**Kick-off: robotic pool cleaner**

Private pool owners want a corded cleaner that drives itself under water over floor, walls and waterline. Our dealers sell the power supplies but have no machine to go with them. We plan 30,000 a year.

**Cleaning**
- Pools up to 12 by 6 m, travelling at 10 m/min or more.
- At least 14 m³/h of water filtered, with silt held back down to 75 µm.
- Debris 12 mm thick must get in. At least 4.5 litres must stay in until the owner empties it, without tools.
- The owner also replaces the worn scrubbing surface without tools.

**Fits our supply**
- 30 V DC and 150 W at the shore box.
- The existing 18 m floating cable: three 1.5 mm² cores, 11 mm over its jacket.

**Size and handling**
- Within 530 x 470 x 310 mm, for the carton and caddy. No more than 11 kg dry.
- Lifted full of water by hand or by its cable: 200 N either way.
- The full debris container is lifted with 60 N.
- Running into a wall puts 80 N rearward on whatever scrubs.

**Environment and safety**
- IP68 at 3 m, in pool water from 0 to 45 °C. Left beside the pool, its surroundings reach 55 °C.
- With the machine closed, a 12 mm test finger must not reach the pump's moving parts.

**Cost and making**
- Factory cost of 170 euros, without shore box and floating cable.
- We are a plastics moulder for pool equipment. Our largest press closes with 500 tonnes.
- Assembly is by hand with screwdrivers. Nothing may need shimming or adjusting.

**Design reasoning**

**What holds it on a wall**

The wall is the hard case. On the floor almost anything drives; on a wall the machine has to carry its own weight and press itself on. So I start with weight in water and with the jet.

I allow 10 kg dry; the parts add up to an estimated 9.2 kg and displace about 8.8 litres, which leaves some 4.3 N under water. Four foam floats make this possible. Together they hold about 1.5 litres, so without them I would have to carry another 15 N. They sit high, under the nose and the top covers, which also keeps the machine upright.

For the pump I assume 16 m³/h, or 4.44 l/s. An 80 mm propeller with a 15 mm hub leaves 4,850 mm², so the jet runs at 0.92 m/s and pushes with 4.44 x 0.92 = 4.1 N. Its direction matters. Pointed straight out of the top, it presses with 4.1 N but carries none of the weight. Pointed straight back, it carries nearly all the weight but presses with nothing. At 45° it gives 2.9 N of each. At 0.2 m/s the water drags with about 2.5 N on a front of 0.12 m², so the tyres must supply 4.3 + 2.5 - 2.9 = 3.9 N, against 6.8 N with the upright pump. The 2.9 N of pressing isn't enough for that alone; suction at the inlet has to add to it. I tilt the pump 45° and put wall climbing first on the test list.

**Two motors for four wheels and two brushes**

The front wheels must pull the nose up the wall, so all four wheels are driven. A motor in each wheel would need four gear motors and four shaft seals. At 410 g a motor that is 0.8 kg more, and the cost target rules it out. I use one brushed gear motor a side and steer by running the sides at different speeds.

Each wheel carries an internal ring of 86 teeth, module 2, driven by a pinion of 15. Gears of 36, 40 and 36 teeth take the drive forward, and both wheels turn the same way. A third pinion in the front ring turns that side's brush. At 110 rpm the wheels make 19 rpm, which on a 202 mm tyre is 12 m/min. The brushes turn at 110 rpm, so their tips move about three times as fast as the machine.

A motor running at 0.6 N m gives 0.6 x 5.73 x 0.85 = 2.9 N m a side, or 29 N at the tread. That is far more than the tyres can grip under water, so the board can limit the motor to 0.8 N m, about half its rating, to spare the plastic hubs. The drive pinion's tooth force is then 0.8 / 0.015 = 53 N, or about 11 MPa at the root of an 8 mm acetal tooth. The teeth are thinned for backlash, because sand will get in.

The large wheel also protects the nose. With a 270 mm wheelbase the front tyres stand about 5 mm ahead of it. A 150 mm wheel on the same axle would let the nose hit the wall before the tyres.

The wheels run on polymer bushes on 12 mm stainless stub axles, lubricated by water. Ball bearings would need seals and cost more.

**Keeping three motors dry**

Three separate sealed cans would mean three cables and more joints. I put both gear motors, the pump motor and the board in one block of PBT-GF30, which stays stiff and takes up little water. A 3 mm cord is squeezed 23% under a cover with twelve screws. Each drive shaft has a lip seal; the fast pump shaft has two, with room for grease between.

About 38 W of heat stays inside. Through 0.07 m² of 3.5 mm plastic that costs roughly 8 K, so a metal housing would gain little. The air inside costs more, so running in 45 °C water is to be tested. The board stops the motors at 85 °C.

The pump takes 30 V x 3.2 A = 96 W and the drives 29 W. At their current limits everything comes to about 148 W at the shore box, cable loss included, only 2 W inside the 150 W supply. The cable loses about 1.8 V, so the pump runs a little below its rated speed.

**Dirt in, dirt out**

A slot 245 mm wide lies under the floor, its front lip 14 mm up, with a rubber scraper behind. Water lifts a flap and enters a canister of about 5 litres. Two nested frames carry 150 and 60 µm polyester mesh. Each has 0.09 m² of windows, so water reaches the mesh at only 0.05 m/s.

A bag emptied from below would mean turning a wet 10 kg machine over. I let the canister lift out at the top, under a hinged lid with a sprung latch. Its 60 N is shared between the cover's hinge pins and its thumb tab.

Each brush is a soft strip wrapped round a rigid core. Its edges hook into a dovetail, so the owner can peel it off in place.

**A body that fits the press**

At 0.4 t/cm², a one-piece body of 43 x 31 cm would need about 530 tonnes. The chassis alone, 39 x 27 cm, needs about 420. So the chassis is a tub that carries everything, and the side panels, nose, tail and rear cover are screwed to it. This also lets each piece leave its mould. At 30,000 a year moulds pay for nearly every shape. Most outside pieces are ASA, for sun and chlorine, with painted ABS for the trims and latch button and PC for window and lens; filter frames are PP, the loose gears acetal, tyres TPU. Axles are cold-headed, because at 120,000 a year that forms their collars without cutting them from thicker bar; the thinner shafts need grooves and are turned. Motors, seals, bushes, pins, socket, sensor and screws are bought.

The 200 N lift pulls forward on the grip, 165 mm up, as the machine hangs nose up. Four screws at 141 mm take 121 N and two lugs at 201.5 mm take 79 N. The cable's anchor is clamped to the chassis by two screws, so its plug is never pulled. The 80 N on the brushes acts 54 mm below the support's foot; over screws 37 mm apart it pulls the front one with about 117 N.

The 7 mm lead runs from the anchor through a slot in the bulkhead, along the right wall and to an angled plug on the block.

**Building and opening it**

The block is built and leak-tested first, then lowered into two V-shaped ribs in the chassis. Axles, cable, deck, tail, canister, nose, lid and rear cover follow. Brushes go in from below, gears and panels from the sides, wheels last. Shoulders and stops set the positions of axles, shafts and panels. For service, the wheels and panels come off to reach the gears.

**Check against the brief**

- Travel: met, 12 m/min against 10. The 12 by 6 m pool measures 13.4 m from corner to corner, which leaves 4.6 m of the cable's 18 m for the depth and the way to the shore box; coverage is to be tested.
- Walls and waterline: to be tested. This is the largest risk. The tyres need 3.9 N of grip and the jet presses with only 2.9 N, so the inlet's suction has to be worked out first, also with the front float out of the water. If it falls short, the pump's tilt or the floats must change.
- Flow: to be tested. The outlet grille opens 4,700 mm², but the jet crosses it at 45°, which costs pressure.
- Silt: met by the 60 µm mesh, for 75 µm; the seals round the canister are to be tested. Debris: met, 14 mm under the lip for pieces of 12 mm. Volume: met, about 5 litres where 4.5 are asked.
- Emptying and brush change without tools: met by design; the effort is to be tested.
- Supply: about 148 W at the limits, on the given cable; the margin is thin, so the tolerance of the current limits has to be worked out, the limits lowered if it takes more than 2 W, and the draw tested.
- Size: met, 473 x 425 x 282 mm within 530 x 470 x 310 mm. Mass: met on the estimate of 9.2 kg, with 11 kg the limit; to be weighed.
- Loads of 200, 200, 60 and 80 N: paths worked out above, to be tested.
- IP68 at 3 m, and 0 to 45 °C water with 55 °C around: to be tested.
- Finger: met when closed, with outlet slots 7.5 mm wide, too narrow for the 12 mm finger. With the canister out, the 17.5 mm gap under the flow guide would let a finger reach the propeller, and no switch stops the pump; the owner must stop the machine first. That alone isn't safe enough, so 28 bars hang from the guide round the intake, at most 7.5 mm apart, and keep fingers out. They take about 17% of the intake's opening; the flow is to be tested with them in place.
- Cost: not costed. Two drive motors, brushed motors, plain bushes and moulded gears serve it. The 87 screws work against it. They let the body be taken apart, but whether all can stay is open until the parts are priced against the 170 euros.
- Press: met on the estimate of 420 tonnes for the chassis, the largest piece, on a press of 500.
- Assembly: nothing is shimmed or adjusted, but screwdrivers alone is missed. Axles, shafts and bushes are pressed in, and the nuts of the socket, sensor and lamp need spanners. I ask the buyer whether a hand press and spanners may stand beside the screwdrivers. If not, these joints need another fastening; it has to be worked out, and the model doesn't have it. The strip that holds the inlet flap has four screws, because welding it would take an ultrasonic machine as well.

design.py (build123d, millimetres) builds the pieces and their assembly, and ends with product, the parts list, where each made piece names the folder of its shop programs. Its other words: bodies: what moves as one, the first standing still; joins: how the copies of a body hold; joints: a tree, each at 0 in the pose drawn; stops: copies that meet at the end of a range; couples: gears, screws, belts and cables; rolls: how it runs on the floor; springs: their two ends; cables: drawn only; order: each copy with the way it comes from, and how far; show: about six seconds of the product at work; along: threaded on before the wire is fixed; limbs: a latch, tab or flap that bends as part of its piece; yearly: how many are made in a year; spec: the ratings, loads, sizes and flows of such a product; drives: what moves each axis. Part 1 of 4:

FILE: design.py
"""Corded four-wheel-drive robotic pool cleaner. X forward, Y left, Z up; the origin is on the floor under the rear axle."""
import math
from functools import cache

from build123d import *


SIDES = (-1, 1)  # right, left
DRAFT = 1
DEEP_DRAFT = 0.6  # deep walls, journals and long teeth
SKIN = 2.5  # wall of the covers
SEAM = 0.8  # gap between covers
TYRE_STRETCH, STRIP_STRETCH = 0.006, 0.02  # tyres and brush strips are moulded this much under the size of their seats; each grows by 0.5 in radius
FAR = 200  # a reach that clears the body's half width

# Thread-forming screws: diameter, length, pilot hole, clearance hole, boss
BODY_SCREW = dict(d=4.2, long=16, pilot=3.3, clear=4.6, boss=9)
SMALL_SCREW = dict(d=3.5, long=13, pilot=2.8, clear=3.9, boss=7.5)
BOARD_SCREW = dict(d=2.9, long=9.5, pilot=2.3, clear=3.2, boss=6.5)

# Wheels
TYRE_R, TYRE_W, WHEELBASE = 101, 42, 270
WHEEL_Y = 159  # inner face of the wheels
REAR_AXLE, FRONT_AXLE = (0, TYRE_R), (WHEELBASE, TYRE_R)
RIM_R, BEAD_H, BEAD_W, BEAD_GAP = 92, 0.8, 5, 10  # the bead holds the tyre on, and a gap in it at each spoke drives the tyre
WHEEL_WALL = 3
SPOKES = 5
DISH = [(0, 51.5), (20, 51.5), (50, 50), (81, 45.5)]  # radius and height of the wheel's face
RIM_FACE = [(82, 44), (84.5, 44), (85.5, 42.5), (87, 42.5), (88, 44), (91, 44)]
POCKET_Z, WINDOW_Z, TRIM_H = 43, 38, 3.5
POCKET_FLOOR = [(20.5, 12.5, 1), (71.5, 17, 1), (65, 36, 30), (54, 49, 30), (42, 57.5, 8), (30, 57, 6), (14, 43.5, 6), (12, 18, 1)]
POCKET_RIM = [(20, 10.5, 1), (79.5, 15, 1), (73, 38, 30), (59, 58, 30), (39, 74, 16), (14, 74, 14), (2, 55, 12), (3.5, 19.5, 1)]
WINDOW_OUTLINE = [(26, 20.5, 1), (63.5, 23.5, 1), (59.5, 34, 30), (50.5, 45, 30), (41, 52, 5), (32, 52, 4), (19.5, 41, 4), (18, 24, 1)]
SPOKE_TRIM = [(26, 13.6), (70.6, 17.6), (64.4, 35.6, 30), (53.6, 48.6, 30), (41.8, 56.9, 7), (30.2, 56.4, 6), (14.6, 43.2, 6), (12.8, 19.5), (17, 19.5), (18.7, 41.3, 4), (31.7, 52.6, 4), (41.2, 52.7, 5), (51, 45.5, 30), (60.1, 34.3, 30), (64.5, 23), (26, 19.8)]
TRIM_PEGS, TRIM_PEG_D, CEMENT = [(34, 17.3), (60, 19.6), (16.3, 36)], 2.4, 0.1  # pegs, and the gap round them for solvent cement
TRIM_SLOT = (22, 25.6, 13.6, 18.6)  # at the inner end of each trim
HUB_D, HUB_LONG, CAP_D, CAP_SEAT_D, CAP_Z = 20, 40, 32, 25, 51.5
CAP_CATCH, CAP_BARB, CAP_TAB_W = 7.7, 0.55, 6  # depth of the catch, barb and width of the tabs
WHEEL_TURN = (-25.5, 4)
TREADS, TREAD_DEEP, TREAD_GROOVE, TYRE_SHOULDER_R = 20, 3, 0.5, 98.5
TREAD_NOTCH, TREAD_SIPE = [(3.5, 5.5), (6, 5.5), (8, 8), (10, 23), (1.5, 23)], [(-1.2, 12), (1.2, 12), (3, 23), (-3, 23)]  # along the tread, and out from its middle

# Gears: module 2, 20 degrees; a pinion in a toothed ring in each wheel, and three link gears a side
MODULE, PRESSURE, THINNING = 2, 20, 0.15
RING_TEETH, PINION_TEETH, LINK_TEETH, IDLER_TEETH = 86, 15, 36, 40
RING_TIP_R, RING_ROOT_R, RING_THINNING = 84.5, 89, 0.45
GEAR_W, GEAR_WEB, GEAR_Y = 8, 3, 137
PINION_OFFSET = MODULE * (RING_TEETH - PINION_TEETH) / 2
LINK_OFFSET = MODULE * (LINK_TEETH + IDLER_TEETH) / 2
RATIO = RING_TEETH / PINION_TEETH
DRIVE_ANGLE, BRUSH_ANGLE = 34, -46  # where the pinions lie in the rear and the front ring


def polar(centre, r, angle):
    return (centre[0] + r * math.cos(math.radians(angle)), centre[1] + r * math.sin(math.radians(angle)))


DRIVE_AXIS = polar(REAR_AXLE, PINION_OFFSET, DRIVE_ANGLE)
LAY_AXIS = polar(FRONT_AXLE, PINION_OFFSET, 180 - DRIVE_ANGLE)
IDLER_ANGLE = -math.degrees(math.acos(min((WHEELBASE / 2 - DRIVE_AXIS[0]) / LINK_OFFSET, 1)))
IDLER_AXIS = polar(DRIVE_AXIS, LINK_OFFSET, IDLER_ANGLE)
BRUSH_AXIS = polar(FRONT_AXLE, PINION_OFFSET, BRUSH_ANGLE)

# Shafts and bearings
SHAFT_D, SHAFT_FLAT, MOTOR_FLAT, PRESS, SLIP, LEAD_IN = 8, 6, 7, 0.08, 0.1, 15
DRIVE_FLATS, DRIVE_SLIP, DRIVE_SOCKET = 6, 0.1, 11.9  # across the two flats of a drive motor's shaft; play and depth of its socket
BRUSH_SEAT_D = 7.5  # knurled, it still passes the bush
JOURNAL_D, JOURNAL_PLAY, SLEEVE_D, SLEEVE_Y = 14.9, 0.2, 16, 147
HUB_IN_Y, HUB_OUT_Y, PANEL_HUB_Y = 115.5, 145.6, 157.5
LINK_SEAT, LINK_LAND = (-7, 6), 7.5  # where the link gear grips its shaft; so long a part of each socket has no draft
PINION_Y, SHAFT_END_Y = 159.5, 170.5
CLIP_D, CLIP_OUTER_D, CLIP_MOUTH, CLIP_T = 5, 11, 4.11, 0.7  # DIN 6799 size 5: its mouth is narrower than the groove's core across the shaft's flat
PINION_END_PLAY = 0.25  # between its hub and the shoulder of the shaft's flat, so that the clip goes in
IDLER_PIN_D, IDLER_PIN_LONG, IDLER_PIN_Y = 8, 20, 130.2
AXLE_D, AXLE_PLAY, AXLE_SPIGOT_D, AXLE_SPIGOT, AXLE_COLLAR_D, AXLE_COLLAR = 12, 0.15, 10, 16, 16, 5
AXLE_BOSS_Y, AXLE_END_Y, AXLE_THREAD, AXLE_TAP = 150, 200.5, 6, 15
WHEEL_BUSH = dict(d=12, outer=14, long=12, flange=20, lip=1)
SHAFT_BUSH = dict(d=8, outer=10, long=10, flange=15, lip=1)
LAY_BUSH = dict(d=15, outer=17, long=12, flange=23, lip=1)
LAY_BUSH_Y = GEAR_Y + (GEAR_W - GEAR_WEB) / 2 - 0.4 - LAY_BUSH["lip"]
WASHER = dict(d=6.4, outer=18, t=1.6)

# Brushes
BRUSH_R, BRUSH_IN_Y, BRUSH_OUT_Y = 52, 9.5, 127  # the blades, of Shore 50 A, reach 2 past the fitted tyres, and the floor bends them
BLADES, BLADE_PITCH = 27, 12.5  # this leaves a finger's room at the strip's seam
BLADE_ROOT_R, BLADE_ROOT_T, BLADE_TIP_T, BLADE_DRAFT = 29, 2.9, 2.1, 0.55  # in the middle of their length
CORE_D, CORE_WALL, CORE_HUB, PLUG_FLANGE = 52, 2.5, 20, 1.5
CHANNEL, CHANNEL_Z, STRIP_GAP = [(19, -5.2), (22.6, -3.4), (28, -3.4), (28, 3.4), (22.6, 3.4), (19, 5.2)], 18, 3.3  # dovetail in the core for the two edges of the strip
FLOOD_HOLES, FLOOD_D, FLOOD_R = 4, 7, 17  # they let the air out of the cores
BRUSH_PIN_D, BRUSH_PIN_LONG, BRUSH_BOSS_Y = 6, 50, 156
SUPPORT = [(299, 104), (302, 42, 12), (324, 21, 14), (346, 32, 20), (361, 70, 60), (364, 104, 60), (361, 142, 3), (349, 142, 2), (347, 128), (313, 104)]
SUPPORT_W, SUPPORT_HUB_W, SUPPORT_SCREW_X, SUPPORT_FOOT = 9, 18, 294, (287, 306, 7, 4)  # foot: x from, x to, half width, thickness
SUPPORT_POST, SUPPORT_POST_D = (331, 123), 8.4  # x and top of the post that stands in the hood, ahead of the brush axis

# Top skin: x, crown z, hump edge y and z, hump foot y and z, z at the shoulder and 30 further out
TOP_ROWS = [(-60, 273, 63, 270, 80, 256, 253.5, 250), (0, 277.5, 67, 274, 83, 260, 255, 250), (60, 281, 70, 276, 86, 262, 255, 249), (120, 279, 68, 273, 84, 259, 252.5, 246.5),
            (180, 271, 65, 266, 81, 253.5, 247, 241.5), (235, 257.5, 63, 252.5, 81, 244.5, 237, 231), (280, 239, 62, 235.5, 81, 230.5, 222.5, 216), (322, 210, 62, 207, 81, 203.5, 197, 191.5)]
SHOULDER_Y, HUMP_R, BAND_R, FENDER_R = 130, 8, 2, 5
SEAM_LINE = [(-70, 243), (0, 242.5), (73, 242), (124, 241), (165, 238), (226, 231), (267, 221.5), (291, 212.5), (308, 208.5), (330, 207.5), (400, 207)]
BAND_Z, BAND_LEAN = 241, 15  # the steep band round the lid and the rear cover
BAND = [(-50, 60), (-44, 138, 8), (88, 151, 20), (128, 137, 20), (200, 135.5), (281, 130.5, 6), (291, 104, 20), (295, 54), (301, 44)]
TAIL_SLOPE = [(-47, 254), (-25, 274)]
LID_PLAN = [(68.5, 117), (107, 117), (116, 165), (309.3, 165)]
WINDOW_PLAN = [(60, 113), (205, 113, 3), (196, 81), (186, 65), (183, 30)]
WINDOW_T, LEDGE_W = 2.2, 7
HINGE, HINGE_R, HINGE_PIN_D, HINGE_PIN_LONG, LID_OPEN = (65, 277), 3.3, 3, 14, 110
LID_LUG_Y, SPAR_Y, SPAR_FRONT = (20, 30), (26.2, 29.4), [(190, 250, 60), (265, 232)]  # two spars under the lid
SPAR_TAPER, SPAR_FRONT_T = (100, 180), 1.6  # they thin out before they reach the glossy skin
ARM_TIP, ARM_R, ARM_SLOPE, ARM_TOP = (16, 269), 4, 18, 273.4  # they run on behind the hinge, and stop the open lid
CRESCENT, CRESCENT_SLOTS, CRESCENT_PITCH = [(70, 74), (62.5, 74), (58.5, 45), (56.5, 15)], 19, 5.5
LOUVRES, LOUVRE_X, LOUVRE_PITCH, LOUVRE_W, LOUVRE_SLANT = 8, -1.5, 7.25, 5, 6
LAST_LOUVRE = [(62.5, 76), (65, 76), (65, 82.5), (57.5, 82.5)]
TRIM_PLAN = [(-35, 114), (128, 121.5), (76, 149), (-35, 135)]
TRIM_Z, TRIM_LEAN = (247, 266.5), (10, 22, 27, 6)
TRIM_NOSE, TRIM_WALL, TRIM_R = [(87, 267), (105, 257)], 2, 3
TRIM_POSTS, TRIM_POST_D, TRIM_POST_Z = [(-15, 122.5), (58, 127.5)], 4, 248
COVER_SCREWS, BRACKET_Z = [(26, 139), (76, 139)], 237

# Hull: the side outline at HULL_Y, which swells toward the middle and draws in toward the wheels
HULL = [(-80, 241), (0, 240.5), (73, 240), (124, 239), (165, 236), (226, 229), (267, 219.5), (292, 210.5), (317, 198), (340.5, 177), (350.5, 152), (359, 122),
        (362, 90), (356, 61), (342, 38), (324, 24), (290, 21.5), (245, 23.5), (198, 26), (145, 28.5), (84, 36), (0, 48), (-80, 62)]
HULL_Y, HULL_SWELL, PANEL_RIM_Y = 137, 12, 135
FLANK_Z, FLANK_STATIONS = (15, 120, 255), (-160, -145, -130, -115, -100)
FLANK_ROWS = [(-85, 148, 152, 133), (30, 153, 153.5, 135), (145, 154, 153.5, 136), (265, 152, 155, 141), (390, 150, 154, 143)]  # x, then y at each FLANK_Z
FENDER = [((-44, 135, 241.8), (-44, 160, 241.2), (124, 135, 240.2)),  # ledge
          ((-44, 141, 242), (63, 173, 217), (75, 153, 241)),  # shoulder
          ((-54, 156, 225), (66, 174, 197), (63, 173, 217)),  # band over the wheel
          ((63, 173, 217), (66, 174, 197), (144, 153, 152)),  # falling band
          ((63, 173, 217), (144, 153, 152), (127, 141, 230))]  # front facet
WELL_Y = 149.5
WELL = [(-90, 84), (94, 62), (163, 54, 3), (163, 103), (120, 132), (65, 193.5), (33, 202), (-7, 205.5), (-49, 204.5), (-90, 156)]
WELL_LEAN = (62, 62, 62, 20, 8, 8, 8, 8, 8, 8)
WELL_STEP, WELL_STEP_Y, WELL_STEP_LEAN = [(-36, 184), (46, 184), (46, 197.5), (32, 201), (-7, 204.3), (-36, 203.6)], 146.5, (20, 35, 8, 8, 8, 50)
CREASE = ((122, 139.7, 230), (200, 141.6, 231.5), (122, 135, 239.2))  # facet along the shoulder
BLADE, BLADE_Y, BLADE_LEAN = [(112, 128), (184, 84), (184, 106), (120, 149)], 157, (5, 30, 50, 60)
DISC_R = 88
EMBOSS, EMBOSS_BAR, EMBOSS_DEEP = [(141, 196, 2), (146, 180, 12), (158, 170, 30), (180, 159, 8), (208, 192, 2), (175, 195.5, 60)], [(150, 186), (194, 178), (198, 182.5), (150, 187.5)], 1
EMBOSS_PLANE, EMBOSS_BEVEL = Plane((0, -165.8, 0), x_dir=(1, -0.024, 0), z_dir=(-0.024, -1, 0.118)), 50  # it touches the flank
TAIL = [(-45, 243), (-58, 224), (-62, 207), (-62, 95)]
PANEL_SCREWS = [(-28, 138, WELL_Y), (-15, 84, WELL_Y), (48, 82, WELL_Y), (300, 152, PANEL_HUB_Y), (226, 66, PANEL_HUB_Y), (330, 100, PANEL_HUB_Y)]
NOSE_WALL, NOSE_X, NOSE_LIP_Z, OPENING_Y, OPENING_R = 3, 284, 145, 129, 18
OPENING_BEAD, OPENING_BEAD_W, BEAD_END_X = 0.8, 3.5, 330  # bead round the brush opening
NOSE_PLAN = [(-100, PANEL_RIM_Y), (328, PANEL_RIM_Y), (346, 127), (362, 111), (400, 111)]
GRIP = [(205, 270, 330, 95, 2, 0), (192, 300, 349, 91, 9, 4), (165, 307.5, 335, 70, 9, 2), (153, 312, 349, 77, 16, 3)]  # steps of the grip: floor z, rear x, front x, half width, corner, blend
GRIP_LEAN, GRIP_RIM_R = (17, 8, 17, 8), 2
FINGER_SLOT = (325, 346, 46, 8)  # in the grip's floor, so that the fingers close round the bar ahead of it: x from, x to, half width, corner
INSET, INSET_DEEP, LENS_T = [(322, 108, 2), (341, 100.5, 40), (354, 92.5, 1.5), (345, 123, 6), (335, 129, 20), (317, 132, 2)], 1.2, 1.6
BLANK_GAP, LENS_DOT, LENS_SLOT = 2, (331, 113, 1.6), (326, 327.2, 111, 119)  # groove round the blank in the right inset; dimple (x, y, diameter) and slot in the lens
LENS_FOOT = Plane((348, 110, 172), z_dir=(0, -1, 3))  # it blunts the lens's lower edge
NOSE_SCREWS, NOSE_POST_Z, NOSE_CUP_D, NOSE_PILOT, NOSE_GATE_X = [(318.5, 25), (338, 60)], 141, 13.4, 1.5, 319  # cups in the grip's floor, whose half-round rims stop on posts of the chassis
NOSE_LUG, NOSE_LUG_LONG = (290, 201.5), 12.5  # x and z of the screws that tie the nose's top to the chassis' walls, under the lid's corners
NOSE_LUG_CORE_D, NOSE_LUG_CORE_UP = 3.2, 5  # a second hole cores the lug out above its screw
BUTTON = [(271, -28, 4), (294, -23, 4), (294, 23, 4), (271, 28, 4)]

# Latch under the button
LATCH_AXIS, LATCH_SWING, LATCH_PIN_LONG = (274, 235), 13, 30
LATCH_ARM_X, LATCH_HALF, LATCH_END_Z, LATCH_EYE_TOP = (279, 282), 11, 196, 210
TONGUE_X, HOOK_ANGLE, HOOK_PLAY = 279.5, 14, 0.6  # the catch is undercut, so that a pull on the lid draws it in
RAMP_ANGLE, RAMP_TOP, RAMP_RIBS, RAMP_RIB_W, FOOT_LEAD = 50, 212, 3, 2, (1.9, 3.6)  # the latch swings in from the front, and is turned back by these ribs
LATCH_FRAME_Z, LATCH_SCREW, TONGUE_HALF = 215, (283, 33), 6
SPRING_X, SPRING_D, SPRING_WIRE, SPRING_FITTED, SPRING_FREE, SPRING_COILS = 289, 7, 0.6, 11, 16, 4

# Tail
ROLLER_AT, ROLLER_Y, ROLLER_D, ROLLER_W, ROLLER_PIN_D, ROLLER_PIN_LONG = (-79, 192), 100, 22, 16, 4, 24
BRACKET_SPAN, BRACKET_T, BRACKET_PEG_Z = (180, 208), 3, 185
TAIL_SCREW_Z = (112, 202)
OUTLET_SLOTS, OUTLET_PITCH, OUTLET_BAR, OUTLET_Z, OUTLET_HIGH = 8, 10, 2.5, 183, 108

# Chassis
TUB_WALL, TUB_Z, TUB_Y, TUB_REAR_X, TUB_FRONT_X = 3.5, 27, 131, -47, 345
FLOOR_LINE = [(-60, 72), (15, 36), (84, 34), (145, TUB_Z), (360, TUB_Z)]
RIM_LINE = [(-60, 212), (-38, BRACKET_Z), (124, BRACKET_Z), (200, 229), (258, 218), (269, 218), (274, 212), (296, 205.5), (300, 184), (335, 135), (360, 135)]
BULKHEAD_X, HOOD_Z, HOOD_RAMP = (262.4, 267.5), 104, (312, 36)  # ramp: where the hood starts to rise, and its angle
GUIDE_RIB_X, GUIDE_RIB_Z = (122, 190), 100
CRADLE_X, CRADLE_Y, CRADLE_T, CRADLE_Z = (-8, 52), 60, 2, 92  # two ribs in whose V the motor block lies
CHEEK_CUT = [(318, 20), (360, 20), (360, 85), (338, 40)]
NOTCH_HALF, NOTCH_Z = 50, 102
INLET_W, INLET_X, INLET_Z, LIP_T = 245, (217, 243), 14, 2.5
SPIGOT_X, SPIGOT_HALF, SPIGOT_Z, SPIGOT_T, FUNNEL_CORED_Y = (215, 243), 91.5, 48, 2.4, 101
SCRAPER_T, SCRAPER_Z, SCRAPER_GRIP = 2, 6, 0.5
DRAIN_X, DRAIN_Y, DRAIN_D, DRAIN_PITCH, DRAIN_SCREW_X, DRAIN_FLAP, FLAP_T = 180, 60, 14, 20, 156, (46, 64), 1.5
DRAIN_SPIGOT_D, DRAIN_SPIGOT, DRAIN_WASHER = 5.5, 1.25, dict(d=3.2, outer=9, t=0.8)  # the washers bear on spigots, and squeeze the flap by a sixth
FLOATING_D, CABLE_D, CABLE_SLOT = 11, 7, (-122, 204)  # the floating cable over its foam jacket, which ends in the anchor; the lead from there to the plug
ANCHOR_AT, ANCHOR_D, ANCHOR_TOP, ANCHOR_LONG, ANCHOR_COLLAR_D, ANCHOR_WAIST_D = (322, -62, 138), FLOATING_D + 3, 170, 30, 15, 10.5  # the elbow that is moulded on the floating cable
CLAMP_Y, CLAMP_W, CLAMP_SPAN, CLAMP_T, CLAMP_SQUEEZE = -76, 9, 22, 4, 0.4
FRONT_FLOAT = (270, 304, 108, HOOD_Z + TUB_WALL, 164)  # x from, x to, half width, z from, z to
FLOAT_PEG_D, FLOAT_PEG_H, FRONT_PEGS = 7, 20, (287, 55)
BAY_DRAIN, BAY_DRAIN_D = (271.5, 118), 6  # the float bay drains through the hood at both rear corners

# Deck: it shuts the suction chamber, and carries the canister, the lid's hinge and three floats
DECK_Z, DECK_GAP, DECK_LEDGE = 208, 0.3, 1.3
DECK_RIB_X, DECK_RIB_H, DECK_RING_H, COLLAR_GAP = (10, 52), 18, 24, 0.6
DECK_SCREW_X, DECK_SCREW_Z = (20, 215), 211.8
TOWER_Y, TOWER_R, TOWER_REAR_X, STOP_TOP = (30.4, 33.8), 3.1, 45, 240
SIDE_FLOAT, SIDE_FLOAT_AT, SIDE_FLOAT_FALL, SIDE_FLOAT_LAND = (136, 78, 47), (30, 76), 8, 12  # the top falls outward with the cover
CENTRE_FLOAT, CENTRE_FLOAT_X, PEG_INSET = (102, 48, 58), 38, 15  # the four floats leave 4.3 N under water, a third of it on the front axle

# Filter canister
BASKET_X, BASKET_HALF, BASKET_Z, BASKET_WALL, BASKET_DRAFT, BASKET_GAP, BASKET_R = (106, 256), 110, (39, 219), 2.2, 1.2, 0.8, 7
MESH_T, MESH_Z, MESH_SIDE, MESH_END, MESH_LAP, MULLION = 0.3, (45, 209), 130, 200, 5, 4
CHIMNEY_Z, FLAP_SCREWS, FLAP_SCREW_PITCH, FLAP_SEAT, FLAP_STRIP_T, FLAP_OPEN = 78, 4, 50, 8, 3, 70
SPIGOT_PLAY, UPSTAND_T, UPSTAND_H, UPSTAND_PLAY = 0.5, 1.5, 14, 0.15  # the fine filter's upstand keeps the silt in, and lets it fit one way only
HANDLE_SPAN, HANDLE_TOP, HANDLE_W, HANDLE_DEEP, HANDLE_LEG = 95, 256, 18, 8, 10.5
CATCH_Z, CATCH_TOP, CATCH_T, CATCH_GAP, BARB, BARB_W = 236, 241, 1.6, 0.3, 0.8, 12  # three like catches: a thumb tab whose window takes a barbed lug
FINE_CATCHES, FINE_TAB_W, COVER_TAB_W, COVER_TAB_SWING = ((147, -1), (191, 1)), 22, 28, 5.5  # x and side
COVER_HINGE, COVER_OPEN, EAR_X, EAR_W, EAR_TOP = (114, 228), 110, 33, 4.4, 238.5  # y and z of its axis; the ears' distance from the middle
HOLD_DOWN, COVER_RIB_PITCH, COVER_RIB_H = (228, 55), (38, 58), 16
RIM_W, BAND_PLAY, COLLAR_Z = 3.5, 0.3, BASKET_Z[1] - BASKET_WALL
INLET_GASKET_W, INLET_GASKET_T, SEAL_BEAD_W, SEAL_BEAD_H, FOOT_X = 8, 5, 1.2, 2, 160  # a narrow bead under the canister sinks 1.5 into the gasket

# Motor block, in its own frame: Z along the pump, which leans back 45 degrees; the origin lies on the rear axle
BLOCK_TILT = 45
BLOCK = Location((REAR_AXLE[0], 0, REAR_AXLE[1]), (0, -BLOCK_TILT, 0))
BLOCK_X, BLOCK_HALF, BLOCK_R, BLOCK_FLOOR, BLOCK_RIM, BLOCK_WALL = (-16, 94), 90, 12, -38, 16, 3.5
FLANGE_W, FLANGE_T, GROOVE_OUT, GROOVE_W, GROOVE_DEEP, GASKET_CORD = 19, 4, 5, 4, 2.3, 3
SCREW_OUT, SEAL_RIB = 13, (-10, 97, 2.6, 10)  # the screws' distance from the inner wall; rib over each short side of the gasket: x from, x to, thickness, height
BLOCK_SCREWS = [*((x, y) for x in (BLOCK_X[0] - SCREW_OUT, BLOCK_X[1] + SCREW_OUT) for y in (-46, 0, 46)), *((37, s * (BLOCK_HALF + SCREW_OUT)) for s in SIDES),
                *(polar((x, s * (BLOCK_HALF - BLOCK_R)), BLOCK_R + SCREW_OUT, s * angle) for x, angle in ((BLOCK_X[0] + BLOCK_R, 125), (BLOCK_X[1] - BLOCK_R, 30)) for s in SIDES)]
DRIVE_IN_BLOCK = polar((0, 0), PINION_OFFSET, DRIVE_ANGLE - BLOCK_TILT)
GEARBOX_Y, OPENING_D, ORING_CORD, CARRIER_T, CARRIER_ARM = 103, 40, 2, 4.4, 27
CARRIER_PILOT, CARRIER_SPIGOT, ORING_LEAD = 2.2, 9.5, 1.5  # lengths of the shoulder that centres the carrier, of its spigot, and of the seat's 20 degree lead-in
GEARMOTOR = dict(d=36, gear=39.5, can=57, pilot=22, pilot_h=2.5, circle=28, screw=3, deep=7, shaft=24, flat=12)
SEAL, OUTER_SEAL = dict(d=8, outer=16, w=7), dict(d=8, outer=18, w=7)
PUMP_X, PUMP_POCKET_D, PUMP_POCKET_Z = 19.5, 64, -66
PUMP_MOTOR = dict(d=60, long=75, pilot=16, pilot_h=2.5, circle=40, screw=4, deep=8, shaft=39.5, flat=15.5)
MOTOR_TAGS = [(0, s * GEARMOTOR["d"] / 3, -GEARMOTOR["gear"] - GEARMOTOR["can"] - 2) for s in SIDES]
PUMP_LEADS_Z = -6
PROP_D, PROP_HUB_D, PROP_Z, PROP_LONG, PROP_BLADES, PROP_PITCH, PROP_WRAP = 80, 15, 40, 17, 3, 32, 100
GUIDE_Z, GUIDE_GAP, GUIDE_WALL, GUIDE_POST = 37, 1, 2.5, 37
GUARD_BARS, GUARD_GAP = 28, 4.5  # bars under the flow guide keep fingers from the propeller; they end this far over the cover, clear of its screw heads
SOCKET_AT, SENSOR_AT, LAMP_AT, DESICCANT_AT, DESICCANT = (10, -70), (10, 70), (40, 76), (8, 62), (36, 44, 16)
SOCKET = dict(d=16, pitch=1.5, head=25, high=3, ring=(17, 2), flats=22, nut=5)  # threaded stems, each with an O-ring under its head and a nut inside
SENSOR = dict(d=10, pitch=1, head=18, high=5, ring=(12, 1.5), flats=14, nut=4)
LAMP = dict(d=8, pitch=0.75, head=15, high=2.5, ring=(9, 1.5), flats=11, nut=3)
STEM_LONG, STEM_PLAY, FACE_SQUEEZE, COUPLING_TOP, PLUG_SPOUT = 9, 0.2, 0.24, 12, (26, 21)  # spout of the angled plug: reach and height
BOARD_AT, BOARD_SIZE, BOARD_R, BOARD_T, BOARD_HOLES = (17, -61, -28), (58, 52), 6, 1.6, (48, 42)
PLUGS = {"supply": (-23, 0), "pump": (-10, 20), "right": (24.5, -8), "left": (24.5, 8), "sensor": (11, -22), "lamp": (-1, -22)}  # on the board


# ---------------------------------------------------------------- drafted features


def tan(degrees):
    return math.tan(math.radians(degrees))


def both_sides(half):
    """A plan from its left half, which runs from the rear to the front."""
    return [(p[0], -p[1], *p[2:]) for p in half] + half[::-1]


def oblong(x0, x1, y0, y1, r=0):
    return [(x0, y0, r), (x1, y0, r), (x1, y1, r), (x0, y1, r)]


def outline(points, z=0, grow=0):
    """A closed wire through anticlockwise points (x, y, corner radius), its sides moved out by grow (one figure, or one a side)."""
    n, spots = len(points), [Vector(p[0], p[1], z) for p in points]
    grow = list(grow) if isinstance(grow, (list, tuple)) else [grow] * n
    ways = [(spots[(k + 1) % n] - spots[k]).normalized() for k in range(n)]
    ends = []
    for k, p in enumerate(points):
        a, b, sine = ways[k - 1], ways[k], ways[k - 1].cross(ways[k]).Z
        corner = spots[k] + (a * grow[k] - b * grow[k - 1]) / sine
        if len(p) > 2 and p[2]:
            r = max(p[2] + math.copysign(1, sine) * min(grow[k - 1], grow[k]), 0.4)
            back = r * abs(sine) / (1 + a.dot(b))
            ends.append((corner - a * back, corner + (b - a).normalized() * (math.hypot(r, back) - r), corner + b * back))
        else:
            ends.append((corner,))
    edges = []
    for here, there in zip(ends, ends[1:] + ends[:1]):
        edges += [Edge.make_three_point_arc(*here)] if len(here) > 1 else []
        edges.append(Edge.make_line(here[-1], there[0]))
    return Wire(edges)


def tapered(points, z0, z1, draft=DRAFT, grow=0, at=Plane.XY, level=None):
    """An extrusion from z0 to z1 that narrows toward z1 by draft (one angle, or one a side). The outline holds at level, or else at z0; grow moves its faces out."""
    if not draft:
        return at * Solid.extrude(Face(outline(points, z0, grow)), (0, 0, z1 - z0))
    drafts = draft if isinstance(draft, (list, tuple)) else [draft] * len(points)
    level, way = z0 if level is None else level, math.copysign(1, z1 - z0)
    loft = Solid.make_loft([outline(points, z, [grow / math.cos(math.radians(d)) - (z - level) * way * tan(d) for d in drafts]) for z in (z0, z1)], ruled=True)
    flat = lambda face: Face(Wire.make_polygon([e @ 0 for e in face.outer_wire().order_edges()]))
    return at * Solid(Shell([flat(f) if f.geom_type == GeomType.BSPLINE and f.is_planar else f for f in loft.faces()]))


def peg(x, y, z0, z1, d, draft=DRAFT, at=Plane.XY):
    """A round boss or core pin, d across at z0, that narrows toward z1."""
    base = Plane((x, y, z0), x_dir=(1, 0, 0), z_dir=(0, 0, z1 - z0))
    return at * (Solid.make_cone(d / 2, d / 2 - abs(z1 - z0) * tan(draft), abs(z1 - z0), base) if draft else Solid.make_cylinder(d / 2, abs(z1 - z0), base))


def press_peg(x, y, z0, z1, d):
    """A straight peg with a lead-in at z1."""
    tip = z1 - math.copysign(0.6, z1 - z0)
    return peg(x, y, z0, tip, d, 0) + peg(x, y, tip, z1, d, 30)


def pilot(x, y, mouth, floor, screw, at=Plane.XY):
    """The cored hole for a thread-forming screw; it has its size half way along the thread."""
    return peg(x, y, mouth, floor, screw["pilot"] + (screw["long"] - 3) * tan(DEEP_DRAFT), DEEP_DRAFT, at)


def turned(profile):
    """A profile (radius, z) revolved about Z."""
    with BuildPart() as round_part:
        with BuildSketch(Plane.XZ):
            Polygon(*profile, align=None)
        revolve(axis=Axis.Z)
    return round_part.part


def across(points, y0=-FAR, y1=FAR, grow=0):
    """A side outline (x, z) drawn across the robot."""
    return tapered(points, -y1, -y0, 0, grow, Plane.XZ)


def both(shapes):
    """Shapes of one side and their mirror images."""
    return [*shapes, *(s.mirror(Plane.XZ) for s in shapes)]


def common(first, *others):
    for other in others:
        first = Compound((first & other).solids())
    return first


def bounded_by(solid, faces, count):
    """The edges of a solid that belong to so many of these faces: 1 gives their rim, 2 the creases between them."""
    rims = [edge for face in faces for edge in face.edges()]
    return [edge for edge in solid.edges() if sum(edge.is_same(rim) for rim in rims) == count]


# ---------------------------------------------------------------- the skin; inset moves a surface inward


@cache
def top_skin(inset=0):
    """The crowned top with its hump, which fades toward the nose."""
    sections = []
    for k, (x, crown, hump_y, hump_z, foot_y, foot_z, shoulder, edge) in enumerate(TOP_ROWS):
        before, after = TOP_ROWS[max(k - 1, 0)], TOP_ROWS[min(k + 1, len(TOP_ROWS) - 1)]
        down, shift = inset * math.hypot(1, (after[1] - before[1]) / (after[0] - before[0])), inset * (hump_z - foot_z) / 40
        half = [(hump_y - shift, hump_z), (foot_y - shift, foot_z), (SHOULDER_Y, shoulder), (SHOULDER_Y + 30, edge), (SHOULDER_Y + 30, 170)]
        left, right = ([Vector(x, s * y, z - down) for y, z in half] for s in (1, -1))
        edges = [Edge.make_three_point_arc(right[0], (x, 0, crown - down), left[0]), Edge.make_line(*left[:2]), Edge.make_three_point_arc(*left[1:4]), Edge.make_line(*left[3:]),
                 Edge.make_line(left[4], right[4]), Edge.make_line(right[4], right[3]), Edge.make_three_point_arc(*right[3:0:-1]), Edge.make_line(right[1], right[0])]
        section = Face(Wire(edges))
        for corners, r in (((left[0], right[0]), HUMP_R - inset), ((left[1], right[1]), HUMP_R + inset)):
            section = section.fillet_2d(r, [section.vertices().sort_by_distance(corner)[0] for corner in corners])
        sections.append(section.outer_wire())
    return Solid.make_loft(sections)


@cache
def under_seam(lift=0):
    """All that lies under the seam between the top covers and the body."""
    line = [Vector(x, -FAR, z + lift) for x, z in SEAM_LINE]
    corners = [line[-1], Vector(line[-1].X, -FAR, 0), Vector(line[0].X, -FAR, 0), line[0]]
    return Solid.extrude(Face(Wire([Edge.make_spline(line), *(Edge.make_line(a, b) for a, b in zip(corners, corners[1:]))])), (0, 2 * FAR, 0))


@cache
def top_body(inset=0):
    plan = both_sides(BAND)
    leans = [DRAFT if max(a[0], b[0]) < 0 else BAND_LEAN for a, b in zip(plan, plan[1:] + plan[:1])]
    (x0, z0), (x1, z1) = TAIL_SLOPE
    ahead = across([(3 * x0 - 2 * x1, 3 * z0 - 2 * z1), (3 * x0 - 2 * x1, 150), (400, 150), (400, 2 * z1 - z0), (2 * x1 - x0, 2 * z1 - z0)], grow=-inset)
    return common(top_skin(inset), tapered(plan, 195 - inset, 284, leans, -inset, level=BAND_Z), ahead)


@cache
def top_shell():
    body = top_body().solid()
    crown = [f for f in body.faces().filter_by(GeomType.BSPLINE) if f.normal_at().Z > 0.5]
    return body.fillet(BAND_R, [e for e in bounded_by(body, crown, 1) if e.center().X > 0]) - top_body(SKIN) - under_seam()


def lid_plan(grow=0):
    return tapered(both_sides(LID_PLAN), 150, 300, 0, grow)


def window_plan(grow=0, rear=0):
    return tapered(both_sides([(WINDOW_PLAN[0][0] + rear, WINDOW_PLAN[0][1]), *WINDOW_PLAN[1:]]), 225, 300, 0, grow)


def hull_fall(y):
    return HULL_SWELL * ((abs(y) / HULL_Y) ** 2.5 - 1) + (max(abs(y) - HULL_Y, 0) / 8) ** 2


@cache
def hull(inset, stations):
    """The nose, the shoulders and the skirt: one side outline, lofted across the robot."""
    spots, sections = [Vector(x, 0, z) for x, z in HULL], []
    steps = [(b - a).normalized() for a, b in zip(spots, spots[1:])]
    inward = [Vector(t.Z, 0, -t.X).normalized() for t in (a + b for a, b in zip(steps[:1] + steps, steps + steps[-1:]))]
    run = [sum((b - a).length for a, b in zip(spots[:k], spots[1:])) for k in range(len(spots))]
    for y in stations:
        fall = hull_fall(y) + inset * math.hypot(1, (hull_fall(y + 1) - hull_fall(y - 1)) / 2)
        line = [p + n * fall + Vector(0, y, 0) for p, n in zip(spots, inward)]
        sections.append(Wire([Edge.make_spline(line, parameters=run), Edge.make_line(line[-1], line[0])]))
    return Solid.make_loft(sections)


def flank(inset=0):
    """The bulging right flank."""
    sections = []
    for x, *widths in FLANK_ROWS:
        arc = [Vector(x, inset - y, z) for y, z in zip(widths, FLANK_Z)]
        corners = [arc[2], Vector(x, -90, arc[2].Z), Vector(x, -90, arc[0].Z), arc[0]]
        sections.append(Wire([Edge.make_three_point_arc(*arc), *(Edge.make_line(a, b) for a, b in zip(corners, corners[1:]))]))
    return Solid.make_loft(sections)


def facet(corners, inset=0):
    """The plane through three corners (x, half width, z) of the right side, facing out."""
    a, b, c = (Vector(x, -y, z) for x, y, z in corners)
    out = (b - a).cross(c - a).normalized()
    return Plane(a - out * inset, z_dir=out)


def fender(inset=0):
    """The faceted flare over the right rear wheel."""
    flare = across(oblong(-75, 185, 112, 250), -180, -125)
    for corners in FENDER:
        flare = flare.split(facet(corners, inset), Keep.BOTTOM)
    facets = [f for f in flare.faces() if max(map(abs, f.normal_at())) < 1 - 1e-6]
    return flare.fillet(FENDER_R - inset, bounded_by(flare, facets, 2))


@cache
def side_body(inset=0):
    """The right side of the body, solid."""
    with BuildPart() as side:
        add(common(hull(inset, FLANK_STATIONS), flank(inset)).split(facet(CREASE, inset), Keep.BOTTOM))
        add(fender(inset))
        add(tapered(BLADE, 145, BLADE_Y - inset, BLADE_LEAN, -inset, Plane.XZ, BLADE_Y))
        add(tapered(WELL, 180, WELL_Y - inset, WELL_LEAN, inset, Plane.XZ, WELL_Y), mode=Mode.SUBTRACT)
        add(tapered(WELL_STEP, WELL_Y + 0.3 - inset, WELL_STEP_Y - inset, WELL_STEP_LEAN, inset, Plane.XZ, WELL_STEP_Y), mode=Mode.SUBTRACT)
        add(peg(*FRONT_AXLE, PANEL_RIM_Y - 2, PANEL_HUB_Y - inset, 2 * (DISC_R - inset), 4, Plane.XZ))  # gear disc behind the front wheel
        add(peg(*REAR_AXLE, 140, PANEL_HUB_Y - inset, 36 - 2 * inset, 15, Plane.XZ))  # thrust boss behind the rear wheel
        add(tapered([*TAIL[1:], (-48, 10), (400, 10), (400, 262), (TAIL[0][0] + 13, 262)], 95, 185, DRAFT, -inset, Plane.XZ, PANEL_RIM_Y), mode=Mode.INTERSECT)
    return side.part


def nose_plan(grow=0):
    return tapered(both_sides(NOSE_PLAN), 0, 270, 0, grow)


def brush_opening(grow=0):
    return tapered([(-OPENING_Y, 0), (OPENING_Y, 0), (OPENING_Y, NOSE_LIP_Z, OPENING_R), (-OPENING_Y, NOSE_LIP_Z, OPENING_R)], 300, 400, 0, grow, Plane.YZ)


def cover_notch(grow=0):
    """Room in the fender's ledge for the posts of the rear cover."""
    (x0, y), (x1, _) = COVER_SCREWS
    return tapered(oblong(x0 - 7.5, x1 + 7.5, 227.5, 250), 130, y + 5.5 + grow, 4, grow, Plane.XZ)


@cache
def nose_hull(inset=0):
    return hull(inset, tuple(range(-140, 141, 35)))


@cache
def nose_body(inset=0):
    """The nose with its stepped grip, solid."""
    with BuildPart() as nose:
        add(common(nose_hull(inset), under_seam(-SEAM - inset), across(oblong(260, 400, 120, 240))))
        for floor, rear, front, half, r, blend in GRIP:
            step = tapered(oblong(rear, front, -half, half, r), 225, floor - inset, GRIP_LEAN, inset, level=floor)
            add(step.fillet(blend + inset, step.faces().sort_by(Axis.Z)[0].edges()) if blend else step, mode=Mode.SUBTRACT)
        if not inset:
            skin = nose.faces().sort_by_distance((400, 0, NOSE_LIP_Z + 10))[0]
            fillet([e for e in skin.edges() if NOSE_LIP_Z < e.center().Z < GRIP[1][0] and abs(e.center().Y) < GRIP[1][3] - 2], GRIP_RIM_R)
    return nose.part


def tail_body(inset=0):
    """All that lies ahead of the tail's outer face."""
    return across([*TAIL[1:-1], (TAIL[-1][0], 60), (120, 60), (120, 262), (TAIL[0][0] + 13, 262)], grow=-inset)


# ---------------------------------------------------------------- covers


def hook_z(x):
    """The underside of the nose's tongue."""
    return GRIP[0][0] - NOSE_WALL + (x - NOSE_X) * tan(HOOK_ANGLE)


def hinge_lug(y0, y1, r, neck):
    with BuildPart() as lug:
        with BuildSketch(Plane.XZ.offset(-y1)):
            with Locations(HINGE):
                Circle(r)
            Polygon(*neck, align=None)
        extrude(amount=y1 - y0)
    return lug.part


@cache
def make_side_panel_right():
    with BuildPart() as panel:
        add([side_body(), common(hull(-OPENING_BEAD, FLANK_STATIONS), brush_opening(OPENING_BEAD_W), across(oblong(BEAD_END_X, 400, 0, 200), -140, -105))])
        add([side_body(SKIN), nose_plan(), brush_opening(), cover_notch()], mode=Mode.SUBTRACT)
        sleeves = [peg(*axis, wall - SKIN / 2, end, SLEEVE_D, DRAFT, Plane.XZ) for axis, wall, end in ((DRIVE_AXIS, WELL_Y, PANEL_HUB_Y), (LAY_AXIS, PANEL_HUB_Y, SLEEVE_Y))]
        keeper = common(peg(*IDLER_AXIS, 162, GEAR_Y + GEAR_W + 0.4, IDLER_PIN_D + 5, DRAFT, Plane.XZ) - peg(*IDLER_AXIS, GEAR_Y + GEAR_W, 163, IDLER_PIN_D + 0.35, DRAFT, Plane.XZ), side_body(SKIN / 2))
        add([*sleeves, keeper])  # seats of the pinion shafts' bushes, and of the idler pin's outer end
        holes = [hole for axis in (DRIVE_AXIS, LAY_AXIS) for hole in (peg(*axis, SLEEVE_Y, 160, SHAFT_BUSH["outer"], 0, Plane.XZ), peg(*axis, SLEEVE_Y, SLEEVE_Y + 0.5, SHAFT_BUSH["outer"] + 0.8, 45, Plane.XZ))]
        holes += [peg(*axis, 150, 160, AXLE_D + 0.3, 0, Plane.XZ) for axis in (REAR_AXLE, FRONT_AXLE)]
        holes += [peg(*BRUSH_AXIS, 150, 160, SHAFT_BUSH["flange"] + 2.5, 0, Plane.XZ)]
        holes += [peg(x, z, y - 5, y + 1, BODY_SCREW["clear"], 0, Plane.XZ) for x, z, y in PANEL_SCREWS]
        add(holes, mode=Mode.SUBTRACT)
        add(tapered(EMBOSS, 0.9, -1.6, EMBOSS_BEVEL, at=EMBOSS_PLANE, level=-0.6) - tapered(EMBOSS_BAR, -2, 1, EMBOSS_BEVEL, at=EMBOSS_PLANE, level=0.6) - flank(EMBOSS_DEEP), mode=Mode.SUBTRACT)  # gill
    return panel.part


def make_side_panel_left():
    with BuildPart() as panel:
        add(mirror(make_side_panel_right(), Plane.XZ, mode=Mode.PRIVATE))
    return panel.part


def inset_prism(side, grow=0):
    prism = tapered(INSET, 150, 215, 0, grow)
    return prism if side > 0 else prism.mirror(Plane.XZ)


def nose_lug():
    """It hangs from the nose's right wing, against the inside of the chassis' wall."""
    (x, z), r, top = NOSE_LUG, SMALL_SCREW["boss"] / 2, SEAM_LINE[0][1]
    face, lean = wall_y(z) - TUB_WALL - 0.05, (top - z + r) * tan(DRAFT)
    profile = across([(x - r, z - r, r - 0.3), (x + r, z - r, r - 0.3), (x + r + lean, top), (x - r - lean, top)])
    lug = common(profile, tapered(oblong(x - 2 * r, x + 2 * r, -face, NOSE_LUG_LONG - face), top, z - 2 * r, DEEP_DRAFT, level=z), under_seam(-SEAM - NOSE_WALL / 2))
    mouth, floor = face + 0.1, face + 1.7 - NOSE_LUG_LONG
    return lug - pilot(x, z, mouth, floor, SMALL_SCREW, Plane.XZ) - peg(x, z + NOSE_LUG_CORE_UP, mouth, floor, NOSE_LUG_CORE_D, at=Plane.XZ)


def make_nose():
    deck, floor = GRIP[0][0], GRIP[-1][0]
    tip, root = (TONGUE_X, hook_z(TONGUE_X)), (NOSE_X, hook_z(NOSE_X))
    ramp = lambda z: (TONGUE_X + (z - tip[1] - 0.8) / tan(RAMP_ANGLE), z)
    (x0, x1, half, r), way = FINGER_SLOT, (FLOATING_D + 1) / 2
    with BuildPart() as nose:
        add(nose_body())
        add(common(nose_hull(-OPENING_BEAD), across(oblong(NOSE_X, 399, NOSE_LIP_Z - 1, NOSE_LIP_Z + OPENING_BEAD_W))))
        add(nose_body(NOSE_WALL), mode=Mode.SUBTRACT)
        add(common(nose_plan(-SEAM / 2), across(oblong(NOSE_X, 399, NOSE_LIP_Z, 235))), mode=Mode.INTERSECT)
        add([(inset_prism(1) + (inset_prism(-1) - inset_prism(-1, -BLANK_GAP))) - nose_hull(INSET_DEEP)], mode=Mode.SUBTRACT)
        add(across([tip, root, (NOSE_X + 1, root[1] + 0.5), (NOSE_X + 1, deck), ramp(deck), ramp(tip[1] + 0.8)], -TONGUE_HALF, TONGUE_HALF))  # latch tongue
        crest = ramp(RAMP_TOP)[0]
        rib, pitch = across([ramp(deck), (crest + 3, deck), (crest + 1.5, RAMP_TOP), ramp(RAMP_TOP)]), (2 * TONGUE_HALF - RAMP_RIB_W - 1) / (RAMP_RIBS - 1)
        add([common(rib, tapered(oblong(TONGUE_X, crest + 4, y - RAMP_RIB_W / 2, y + RAMP_RIB_W / 2), deck, RAMP_TOP + 1)) for y in ((k - (RAMP_RIBS - 1) / 2) * pitch for k in range(RAMP_RIBS))])
        foot, seat = NOSE_POST_Z - NOSE_PILOT, BODY_SCREW["boss"] / 2 + 0.4
        add([*both([peg(x, y, floor - 1, foot, NOSE_CUP_D) for x, y in NOSE_SCREWS]), peg(NOSE_GATE_X, 0, floor - 1, foot, NOSE_WALL + 0.6)])  # screw cups and the gate's post
        add(both([nose_lug()]))
        holes = [hole for x, y in NOSE_SCREWS for hole in (peg(x, y, floor + 1, NOSE_POST_Z + NOSE_WALL, BODY_SCREW["boss"]), peg(x, y, foot, floor, BODY_SCREW["clear"], 0),
                                                           peg(x, y, foot, NOSE_POST_Z, 2 * seat, 8), tapered(oblong(x - NOSE_CUP_D, x, y - seat, y + seat), foot, NOSE_POST_Z, (8, 0, 8, 0)))]
        add(both(holes), mode=Mode.SUBTRACT)
        with BuildSketch(Plane.XY.offset(floor - NOSE_WALL - 1)):  # the cable is led through the finger slot, and slid aside into its hole
            with Locations(((x0 + x1) / 2, 0)):
                RectangleRounded(x1 - x0, 2 * half, r)
            with Locations((ANCHOR_AT[0] - 1.2, ANCHOR_AT[1])):
                SlotCenterToCenter(2.4, ANCHOR_D + 0.8)
            SlotCenterPoint(((ANCHOR_AT[0] + x0 + r) / 2, (ANCHOR_AT[1] + r - half) / 2), ANCHOR_AT[:2], 2 * way)
        extrude(amount=NOSE_WALL + 4, mode=Mode.SUBTRACT)
    return nose.part


def make_nose_lens():
    x, y, d = LENS_DOT
    with BuildPart() as lens:
        add(common(inset_prism(1, -0.45), nose_hull(INSET_DEEP - 0.05 - LENS_T)))
        add([nose_hull(INSET_DEEP - 0.05), *(mark - nose_hull(INSET_DEEP + 0.35 - LENS_T) for mark in (peg(x, y, 150, 215, d, 0), tapered(oblong(*LENS_SLOT, 0.5), 150, 215, 0)))], mode=Mode.SUBTRACT)
        split(bisect_by=LENS_FOOT)
    return lens.part


def lid_spar():
    (x, z), (tip_x, tip_z), front, edge = HINGE, ARM_TIP, SPAR_FRONT[-1][0], LID_PLAN[0][0] + 0.5
    heel = (tip_x - ARM_R, tip_z - ARM_R * tan(45 - ARM_SLOPE / 2), ARM_R)
    side = [(heel[0] - 0.05, ARM_TOP), heel, (x, heel[1] - (x - heel[0]) * tan(ARM_SLOPE), 40), *SPAR_FRONT, (front, 290), (edge, 290), (edge, z - 2), (x - 2.5, z - 2), (x - 9, ARM_TOP)]
    inner, outer = SPAR_Y
    plan = [(0, inner), (SPAR_TAPER[0], inner), (SPAR_TAPER[1], outer - SPAR_FRONT_T - 0.2), (300, outer - SPAR_FRONT_T - 0.5), (300, outer), (0, outer)]
    return common(across(side), tapered(plan, 220, 285, -DEEP_DRAFT, level=ARM_TOP))

def make_lid():
    x, z = HINGE
    inside, middle = top_body(SKIN / 2), sum(SPAR_Y) / 2
    bars = both([tapered(oblong(x, 220, middle - LEDGE_W / 2, middle + LEDGE_W / 2), 220, 305, 0)])
    with BuildPart() as lid:
        add(top_shell())
        add(common(window_plan(2.5), top_skin(SKIN / 2)) - top_skin(WINDOW_T + SKIN))  # ledge under the window
        add(window_plan(-LEDGE_W, 10) - bars, mode=Mode.SUBTRACT)
        add(lid_plan(), mode=Mode.INTERSECT)
        add(both([common(lid_spar(), inside)]))
        add([window_plan(0.3) - top_skin(WINDOW_T + 0.05), tapered(BUTTON, 215, 260, 0, 0.6)], mode=Mode.SUBTRACT)
        add(both([hinge_lug(*LID_LUG_Y, HINGE_R, [(x - HINGE_R - 0.1, ARM_TOP), (x + 1, ARM_TOP), (x + 10, z - 2.2), (x + 10, z + 0.3), (x, z + 0.3), (x - HINGE_R + 0.02, z)])]))
        add(peg(x, z, -40, 40, HINGE_PIN_D - PRESS, 0, Plane.XZ), mode=Mode.SUBTRACT)
        rest, frame = RIM_LINE[4][1] + 0.05, LATCH_FRAME_Z + SKIN
        ribs = [tapered(oblong(BULKHEAD_X[0] + 2, BULKHEAD_X[0] + 3.4, -128, 128), rest, 260, -DRAFT)]  # the shut lid rests on it
        ribs += both([peg(*LATCH_SCREW, frame, 245, SMALL_SCREW["boss"], -DRAFT), tapered(oblong(HOLD_DOWN[0] - 8, HOLD_DOWN[0] + 8, HOLD_DOWN[1], HOLD_DOWN[1] + 1.4), BASKET_Z[1] + 2 * BASKET_WALL + 0.4, 262, -DRAFT)])
        ribs += both([tapered(oblong(LID_PLAN[1][0] + 8, BULKHEAD_X[0] - 6, 127.4, 128.8), 215, 260, -DRAFT, level=230) & over_rim(-3)])  # lips inside the chassis' rim
        ribs += both([tapered(oblong(BULKHEAD_X[1] + 3, NOSE_X - 3, 127.4, 128.8), 214, 260, -DRAFT)])
        add([common(rib, inside) for rib in ribs])
        add(both([pilot(*LATCH_SCREW, frame, frame + 15, SMALL_SCREW)]), mode=Mode.SUBTRACT)
    return lid.part


def make_window():
    with BuildPart() as window:
        add(common(window_plan(), lid_plan(), top_skin()))
        add(top_skin(WINDOW_T), mode=Mode.SUBTRACT)
    return window.part


def make_rear_cover():
    with BuildPart() as cover:
        add(top_shell())
        add([lid_plan(SEAM), tapered(both_sides(CRESCENT[::-1]), 268, 290, 0)], mode=Mode.SUBTRACT)
        slots = []
        for k in range(CRESCENT_SLOTS):  # air slots along the hinge
            y = (k - (CRESCENT_SLOTS - 1) / 2) * CRESCENT_PITCH
            slots.append(tapered(oblong(CRESCENT[-1][0] - 5 + (y / 22) ** 2, HINGE[0], y - 1.5, y + 1.5), 268, 290, 0))
        for k in range(LOUVRES):
            at, high, low = LOUVRE_X + k * LOUVRE_PITCH, 72.5 - 0.1 * k, 80 + 0.35 * k
            slots += both([tapered([(at + LOUVRE_SLANT, high), (at + LOUVRE_SLANT + LOUVRE_W, high), (at + LOUVRE_W, low), (at, low)], 255, 285, 0)])
        add([*slots, *both([tapered(LAST_LOUVRE, 255, 285, 0)])], mode=Mode.SUBTRACT)
        posts = [peg(x, y, BRACKET_Z, 260, SMALL_SCREW["boss"], -DRAFT) for x, y in COVER_SCREWS]
        posts.append(tapered(oblong(RIM_LINE[1][0], LID_PLAN[1][0] - 1, 130.8, 132.2), BRACKET_Z + 0.2, 260, -DRAFT))  # wall over the chassis' rim
        add([common(post, top_body(SKIN / 2)) for post in both(posts)])
        holes = [pilot(x, y, BRACKET_Z, BRACKET_Z + 14, SMALL_SCREW) for x, y in COVER_SCREWS]
        holes += [peg(x, y, 245, 260, TRIM_POST_D + 2 * CEMENT, 0) for x, y in TRIM_POSTS]
        add(both(holes), mode=Mode.SUBTRACT)
    return cover.part


def trim_body(inset=0):
    (x0, z0), (x1, z1) = TRIM_NOSE
    under = across([(-60, 230), (x1 + 1, 230), (x1, z1), (x0, z0), (-60, z0 - 3)], grow=-inset)
    bar = common(tapered(TRIM_PLAN, TRIM_Z[0] - 2 - inset, TRIM_Z[1] + 0.6 - inset, TRIM_LEAN, -inset, level=TRIM_Z[0]), under).solid()
    return bar.fillet(TRIM_R - inset, bounded_by(bar, bar.faces().sort_by(Axis.Z)[1:], 2))


def make_trim_left():
    with BuildPart() as trim:
        add(trim_body())
        add([trim_body(TRIM_WALL), top_skin(-0.05)], mode=Mode.SUBTRACT)
        add([common(peg(x, y, TRIM_Z[1], TRIM_POST_Z, TRIM_POST_D + 12 * 2 * tan(DEEP_DRAFT), DEEP_DRAFT), trim_body(0.5)) for x, y in TRIM_POSTS])
    return trim.part


def make_trim_right():
    with BuildPart() as trim:
        add(mirror(make_trim_left(), Plane.XZ, mode=Mode.PRIVATE))
    return trim.part


def make_tail_panel():
    x, low = TAIL[-1]
    half, rib = PANEL_RIM_Y - SEAM / 2, NOTCH_HALF + 2
    fence = [(-rib - 1.6, low + 2), (rib + 1.6, low + 2), (rib + 1.6, 222), (rib, 222), (rib, low + 3.6), (-rib, low + 3.6), (-rib, 222), (-rib - 1.6, 222)]
    with BuildPart() as tail:
        add(tail_body() - tail_body(SKIN))
        add(across(oblong(-80, 0, low, SEAM_LINE[0][1] - SEAM), -half, half), mode=Mode.INTERSECT)
        add(common(tapered(fence, x, TUB_REAR_X, DRAFT, at=Plane.YZ, level=TUB_REAR_X - 2), tail_body(SKIN / 2)) - tub(TUB_REAR_X - DECK_GAP, 0, 0, 20))  # closes the notch in the chassis
        slots = []
        for k in range(OUTLET_SLOTS):  # jet outlet
            y, w = (k - (OUTLET_SLOTS - 1) / 2) * OUTLET_PITCH, (OUTLET_PITCH - OUTLET_BAR) / 2
            h = OUTLET_HIGH / 2 * math.sqrt(1 - (y / (PROP_D / 2 + GUIDE_GAP)) ** 2) - 3
            slots += [tapered(oblong(y - w, y + w, z0, z1, 2), x - 1, -40, 0, at=Plane.YZ) for z0, z1 in ((OUTLET_Z - h, OUTLET_Z - OUTLET_BAR / 2), (OUTLET_Z + OUTLET_BAR / 2, OUTLET_Z + h))]
        add(slots, mode=Mode.SUBTRACT)
        add(both([peg(ROLLER_Y, z, x - 1, x + 5, d, 0, Plane.YZ) for z, d in (*((z, BODY_SCREW["clear"]) for z in TAIL_SCREW_Z), (BRACKET_PEG_Z, 4.2))]), mode=Mode.SUBTRACT)
    return tail.part


def make_roller_bracket():
    """Z points rearward from the tail panel, Y up; the origin is level with the roller."""
    out, (low, high), gap = TAIL[-1][0] - ROLLER_AT[0], (z - ROLLER_AT[1] for z in BRACKET_SPAN), ROLLER_W / 2 + 0.4
    with BuildPart() as bracket:
        with BuildSketch(Plane.YZ):
            Polygon((low, 0), (high, 0), (high - 0.2, BRACKET_T), (4.5, out + 3.2), (-4.8, out + 2.6), (low + 0.2, BRACKET_T), align=None)
            with Locations((0, out)):
                Circle(5.5)
        extrude(amount=gap + 4, both=True)
        add(tapered(oblong(-gap - 3.6, gap + 3.6, -30, 30), 0, out + 6), mode=Mode.INTERSECT)
        add(tapered(oblong(-gap, gap, -30, 30), BRACKET_T, out + 7, -DRAFT), mode=Mode.SUBTRACT)
        add(peg(0, BRACKET_PEG_Z - ROLLER_AT[1], 0, -SKIN, 4, 0))  # clocks it in the tail panel
        add([peg(0, TAIL_SCREW_Z[1] - ROLLER_AT[1], -1, BRACKET_T + 1, BODY_SCREW["clear"], 0), peg(0, out, -15, 15, ROLLER_PIN_D - PRESS, 0, Plane.YZ)], mode=Mode.SUBTRACT)
    return bracket.part


def make_tail_roller():
    r, w, bore = ROLLER_D / 2, ROLLER_W / 2, ROLLER_PIN_D / 2 + 0.15
    half = [(bore + 0.15, w), (bore + 2, w), (bore + 2.2, 1.2), (r - 2.7, 1.2), (r - 2.5, w), (r - 1.2, w), (r - 0.2, w - 1)]
    return turned([(bore, 0), *half, (r, 0), *((a, -b) for a, b in half[::-1])])


# ---------------------------------------------------------------- wheels and gears; Z points outward


def tooth_wire(teeth, inner, outer, thinning, z=0, turn=0):
    """Involute teeth between two radii, the first one at the angle turn."""
    pitch = MODULE * teeth / 2
    base = pitch * math.cos(math.radians(PRESSURE))
    involute = lambda r: math.tan(a := math.acos(min(base / r, 1))) - a
    half = lambda r: math.degrees((math.pi * MODULE / 2 - thinning) / (2 * pitch) + involute(pitch) - involute(r))
    start = max(base, inner)
    radii, edges = (start, (start + outer) / 2, outer), []
    for k in range(teeth):
        spot = lambda r, side, step=0: Vector(*polar((0, 0), r, turn + 360 * (k + step) / teeth + side * half(r)), z)
        edges += [Edge.make_line(spot(inner, -1), spot(start, -1))] if start > inner else []
        edges += [Edge.make_three_point_arc(*(spot(r, -1) for r in radii)), Edge.make_line(spot(outer, -1), spot(outer, 1)), Edge.make_three_point_arc(*(spot(r, 1) for r in radii[::-1]))]
        edges += [Edge.make_line(spot(start, 1), spot(inner, 1))] if start > inner else []
        edges.append(Edge.make_line(spot(inner, 1), spot(inner, -1, 1)))
    return Wire(edges)


def spur(teeth):
    r = MODULE * teeth / 2
    return Solid.extrude(Face(tooth_wire(teeth, r - 1.25 * MODULE, r + MODULE, THINNING)), (0, 0, GEAR_W))


def d_bar(z0, z1, grow=0, draft=0, flat=SHAFT_FLAT, d=SHAFT_D):
    """The section of a shaft whose flat faces +X (flat: measured over the full shaft); it is larger by grow at z0 and opens toward z1 by draft."""
    return peg(0, 0, z0, z1, d + grow, -draft) & tapered(oblong(-SHAFT_D, flat - (SHAFT_D - grow) / 2, -SHAFT_D, SHAFT_D), z0, z1, -draft)


def round_about(shapes, count):
    return [s.rotate(Axis.Z, 360 * k / count) for k in range(count) for s in shapes]


def dish(down, edge):
    """The wheel's domed face, lowered by down, revolved with the given edge."""
    with BuildPart() as face:
        with BuildSketch(Plane.XZ):
            with BuildLine():
                ThreePointArc(*((r, z - down) for r, z in DISH[1:]))
                Polyline((DISH[-1][0], DISH[-1][1] - down), *edge, (0, edge[-1][1]), *((r, z - down) for r, z in DISH[:2]))
            make_face()
        revolve(axis=Axis.Z)
    return face.part


def ring_room(top):
    """The room inside the toothed ring; the teeth run up the whole rim with draft, and their flanks are straight."""
    pitch = MODULE * RING_TEETH / 2
    half = lambda r: math.degrees(((math.pi * MODULE / 2 + RING_THINNING) / 2 - (r - pitch) * tan(PRESSURE - 1)) / r)
    corners = ((RING_TIP_R, -1), (RING_ROOT_R, -1), (RING_ROOT_R, 1), (RING_TIP_R, 1))
    return tapered([polar((0, 0), r, 360 * k / RING_TEETH + s * half(r)) for k in range(RING_TEETH) for r, s in corners], -1, top, DEEP_DRAFT, level=0)


def spoke_pocket(down=0):
    """The scalloped hollow between two spokes, with the flat window in its floor."""
    top = DISH[0][1] + 0.5
    scallop = Solid.make_loft([outline(POCKET_FLOOR, POCKET_Z - down, down / 3), outline(POCKET_RIM, top - down, down / 3)], ruled=True)
    return [scallop, tapered(WINDOW_OUTLINE, POCKET_Z + 1 - down, WINDOW_Z - down, 22, down * 0.6, level=POCKET_Z - down)]
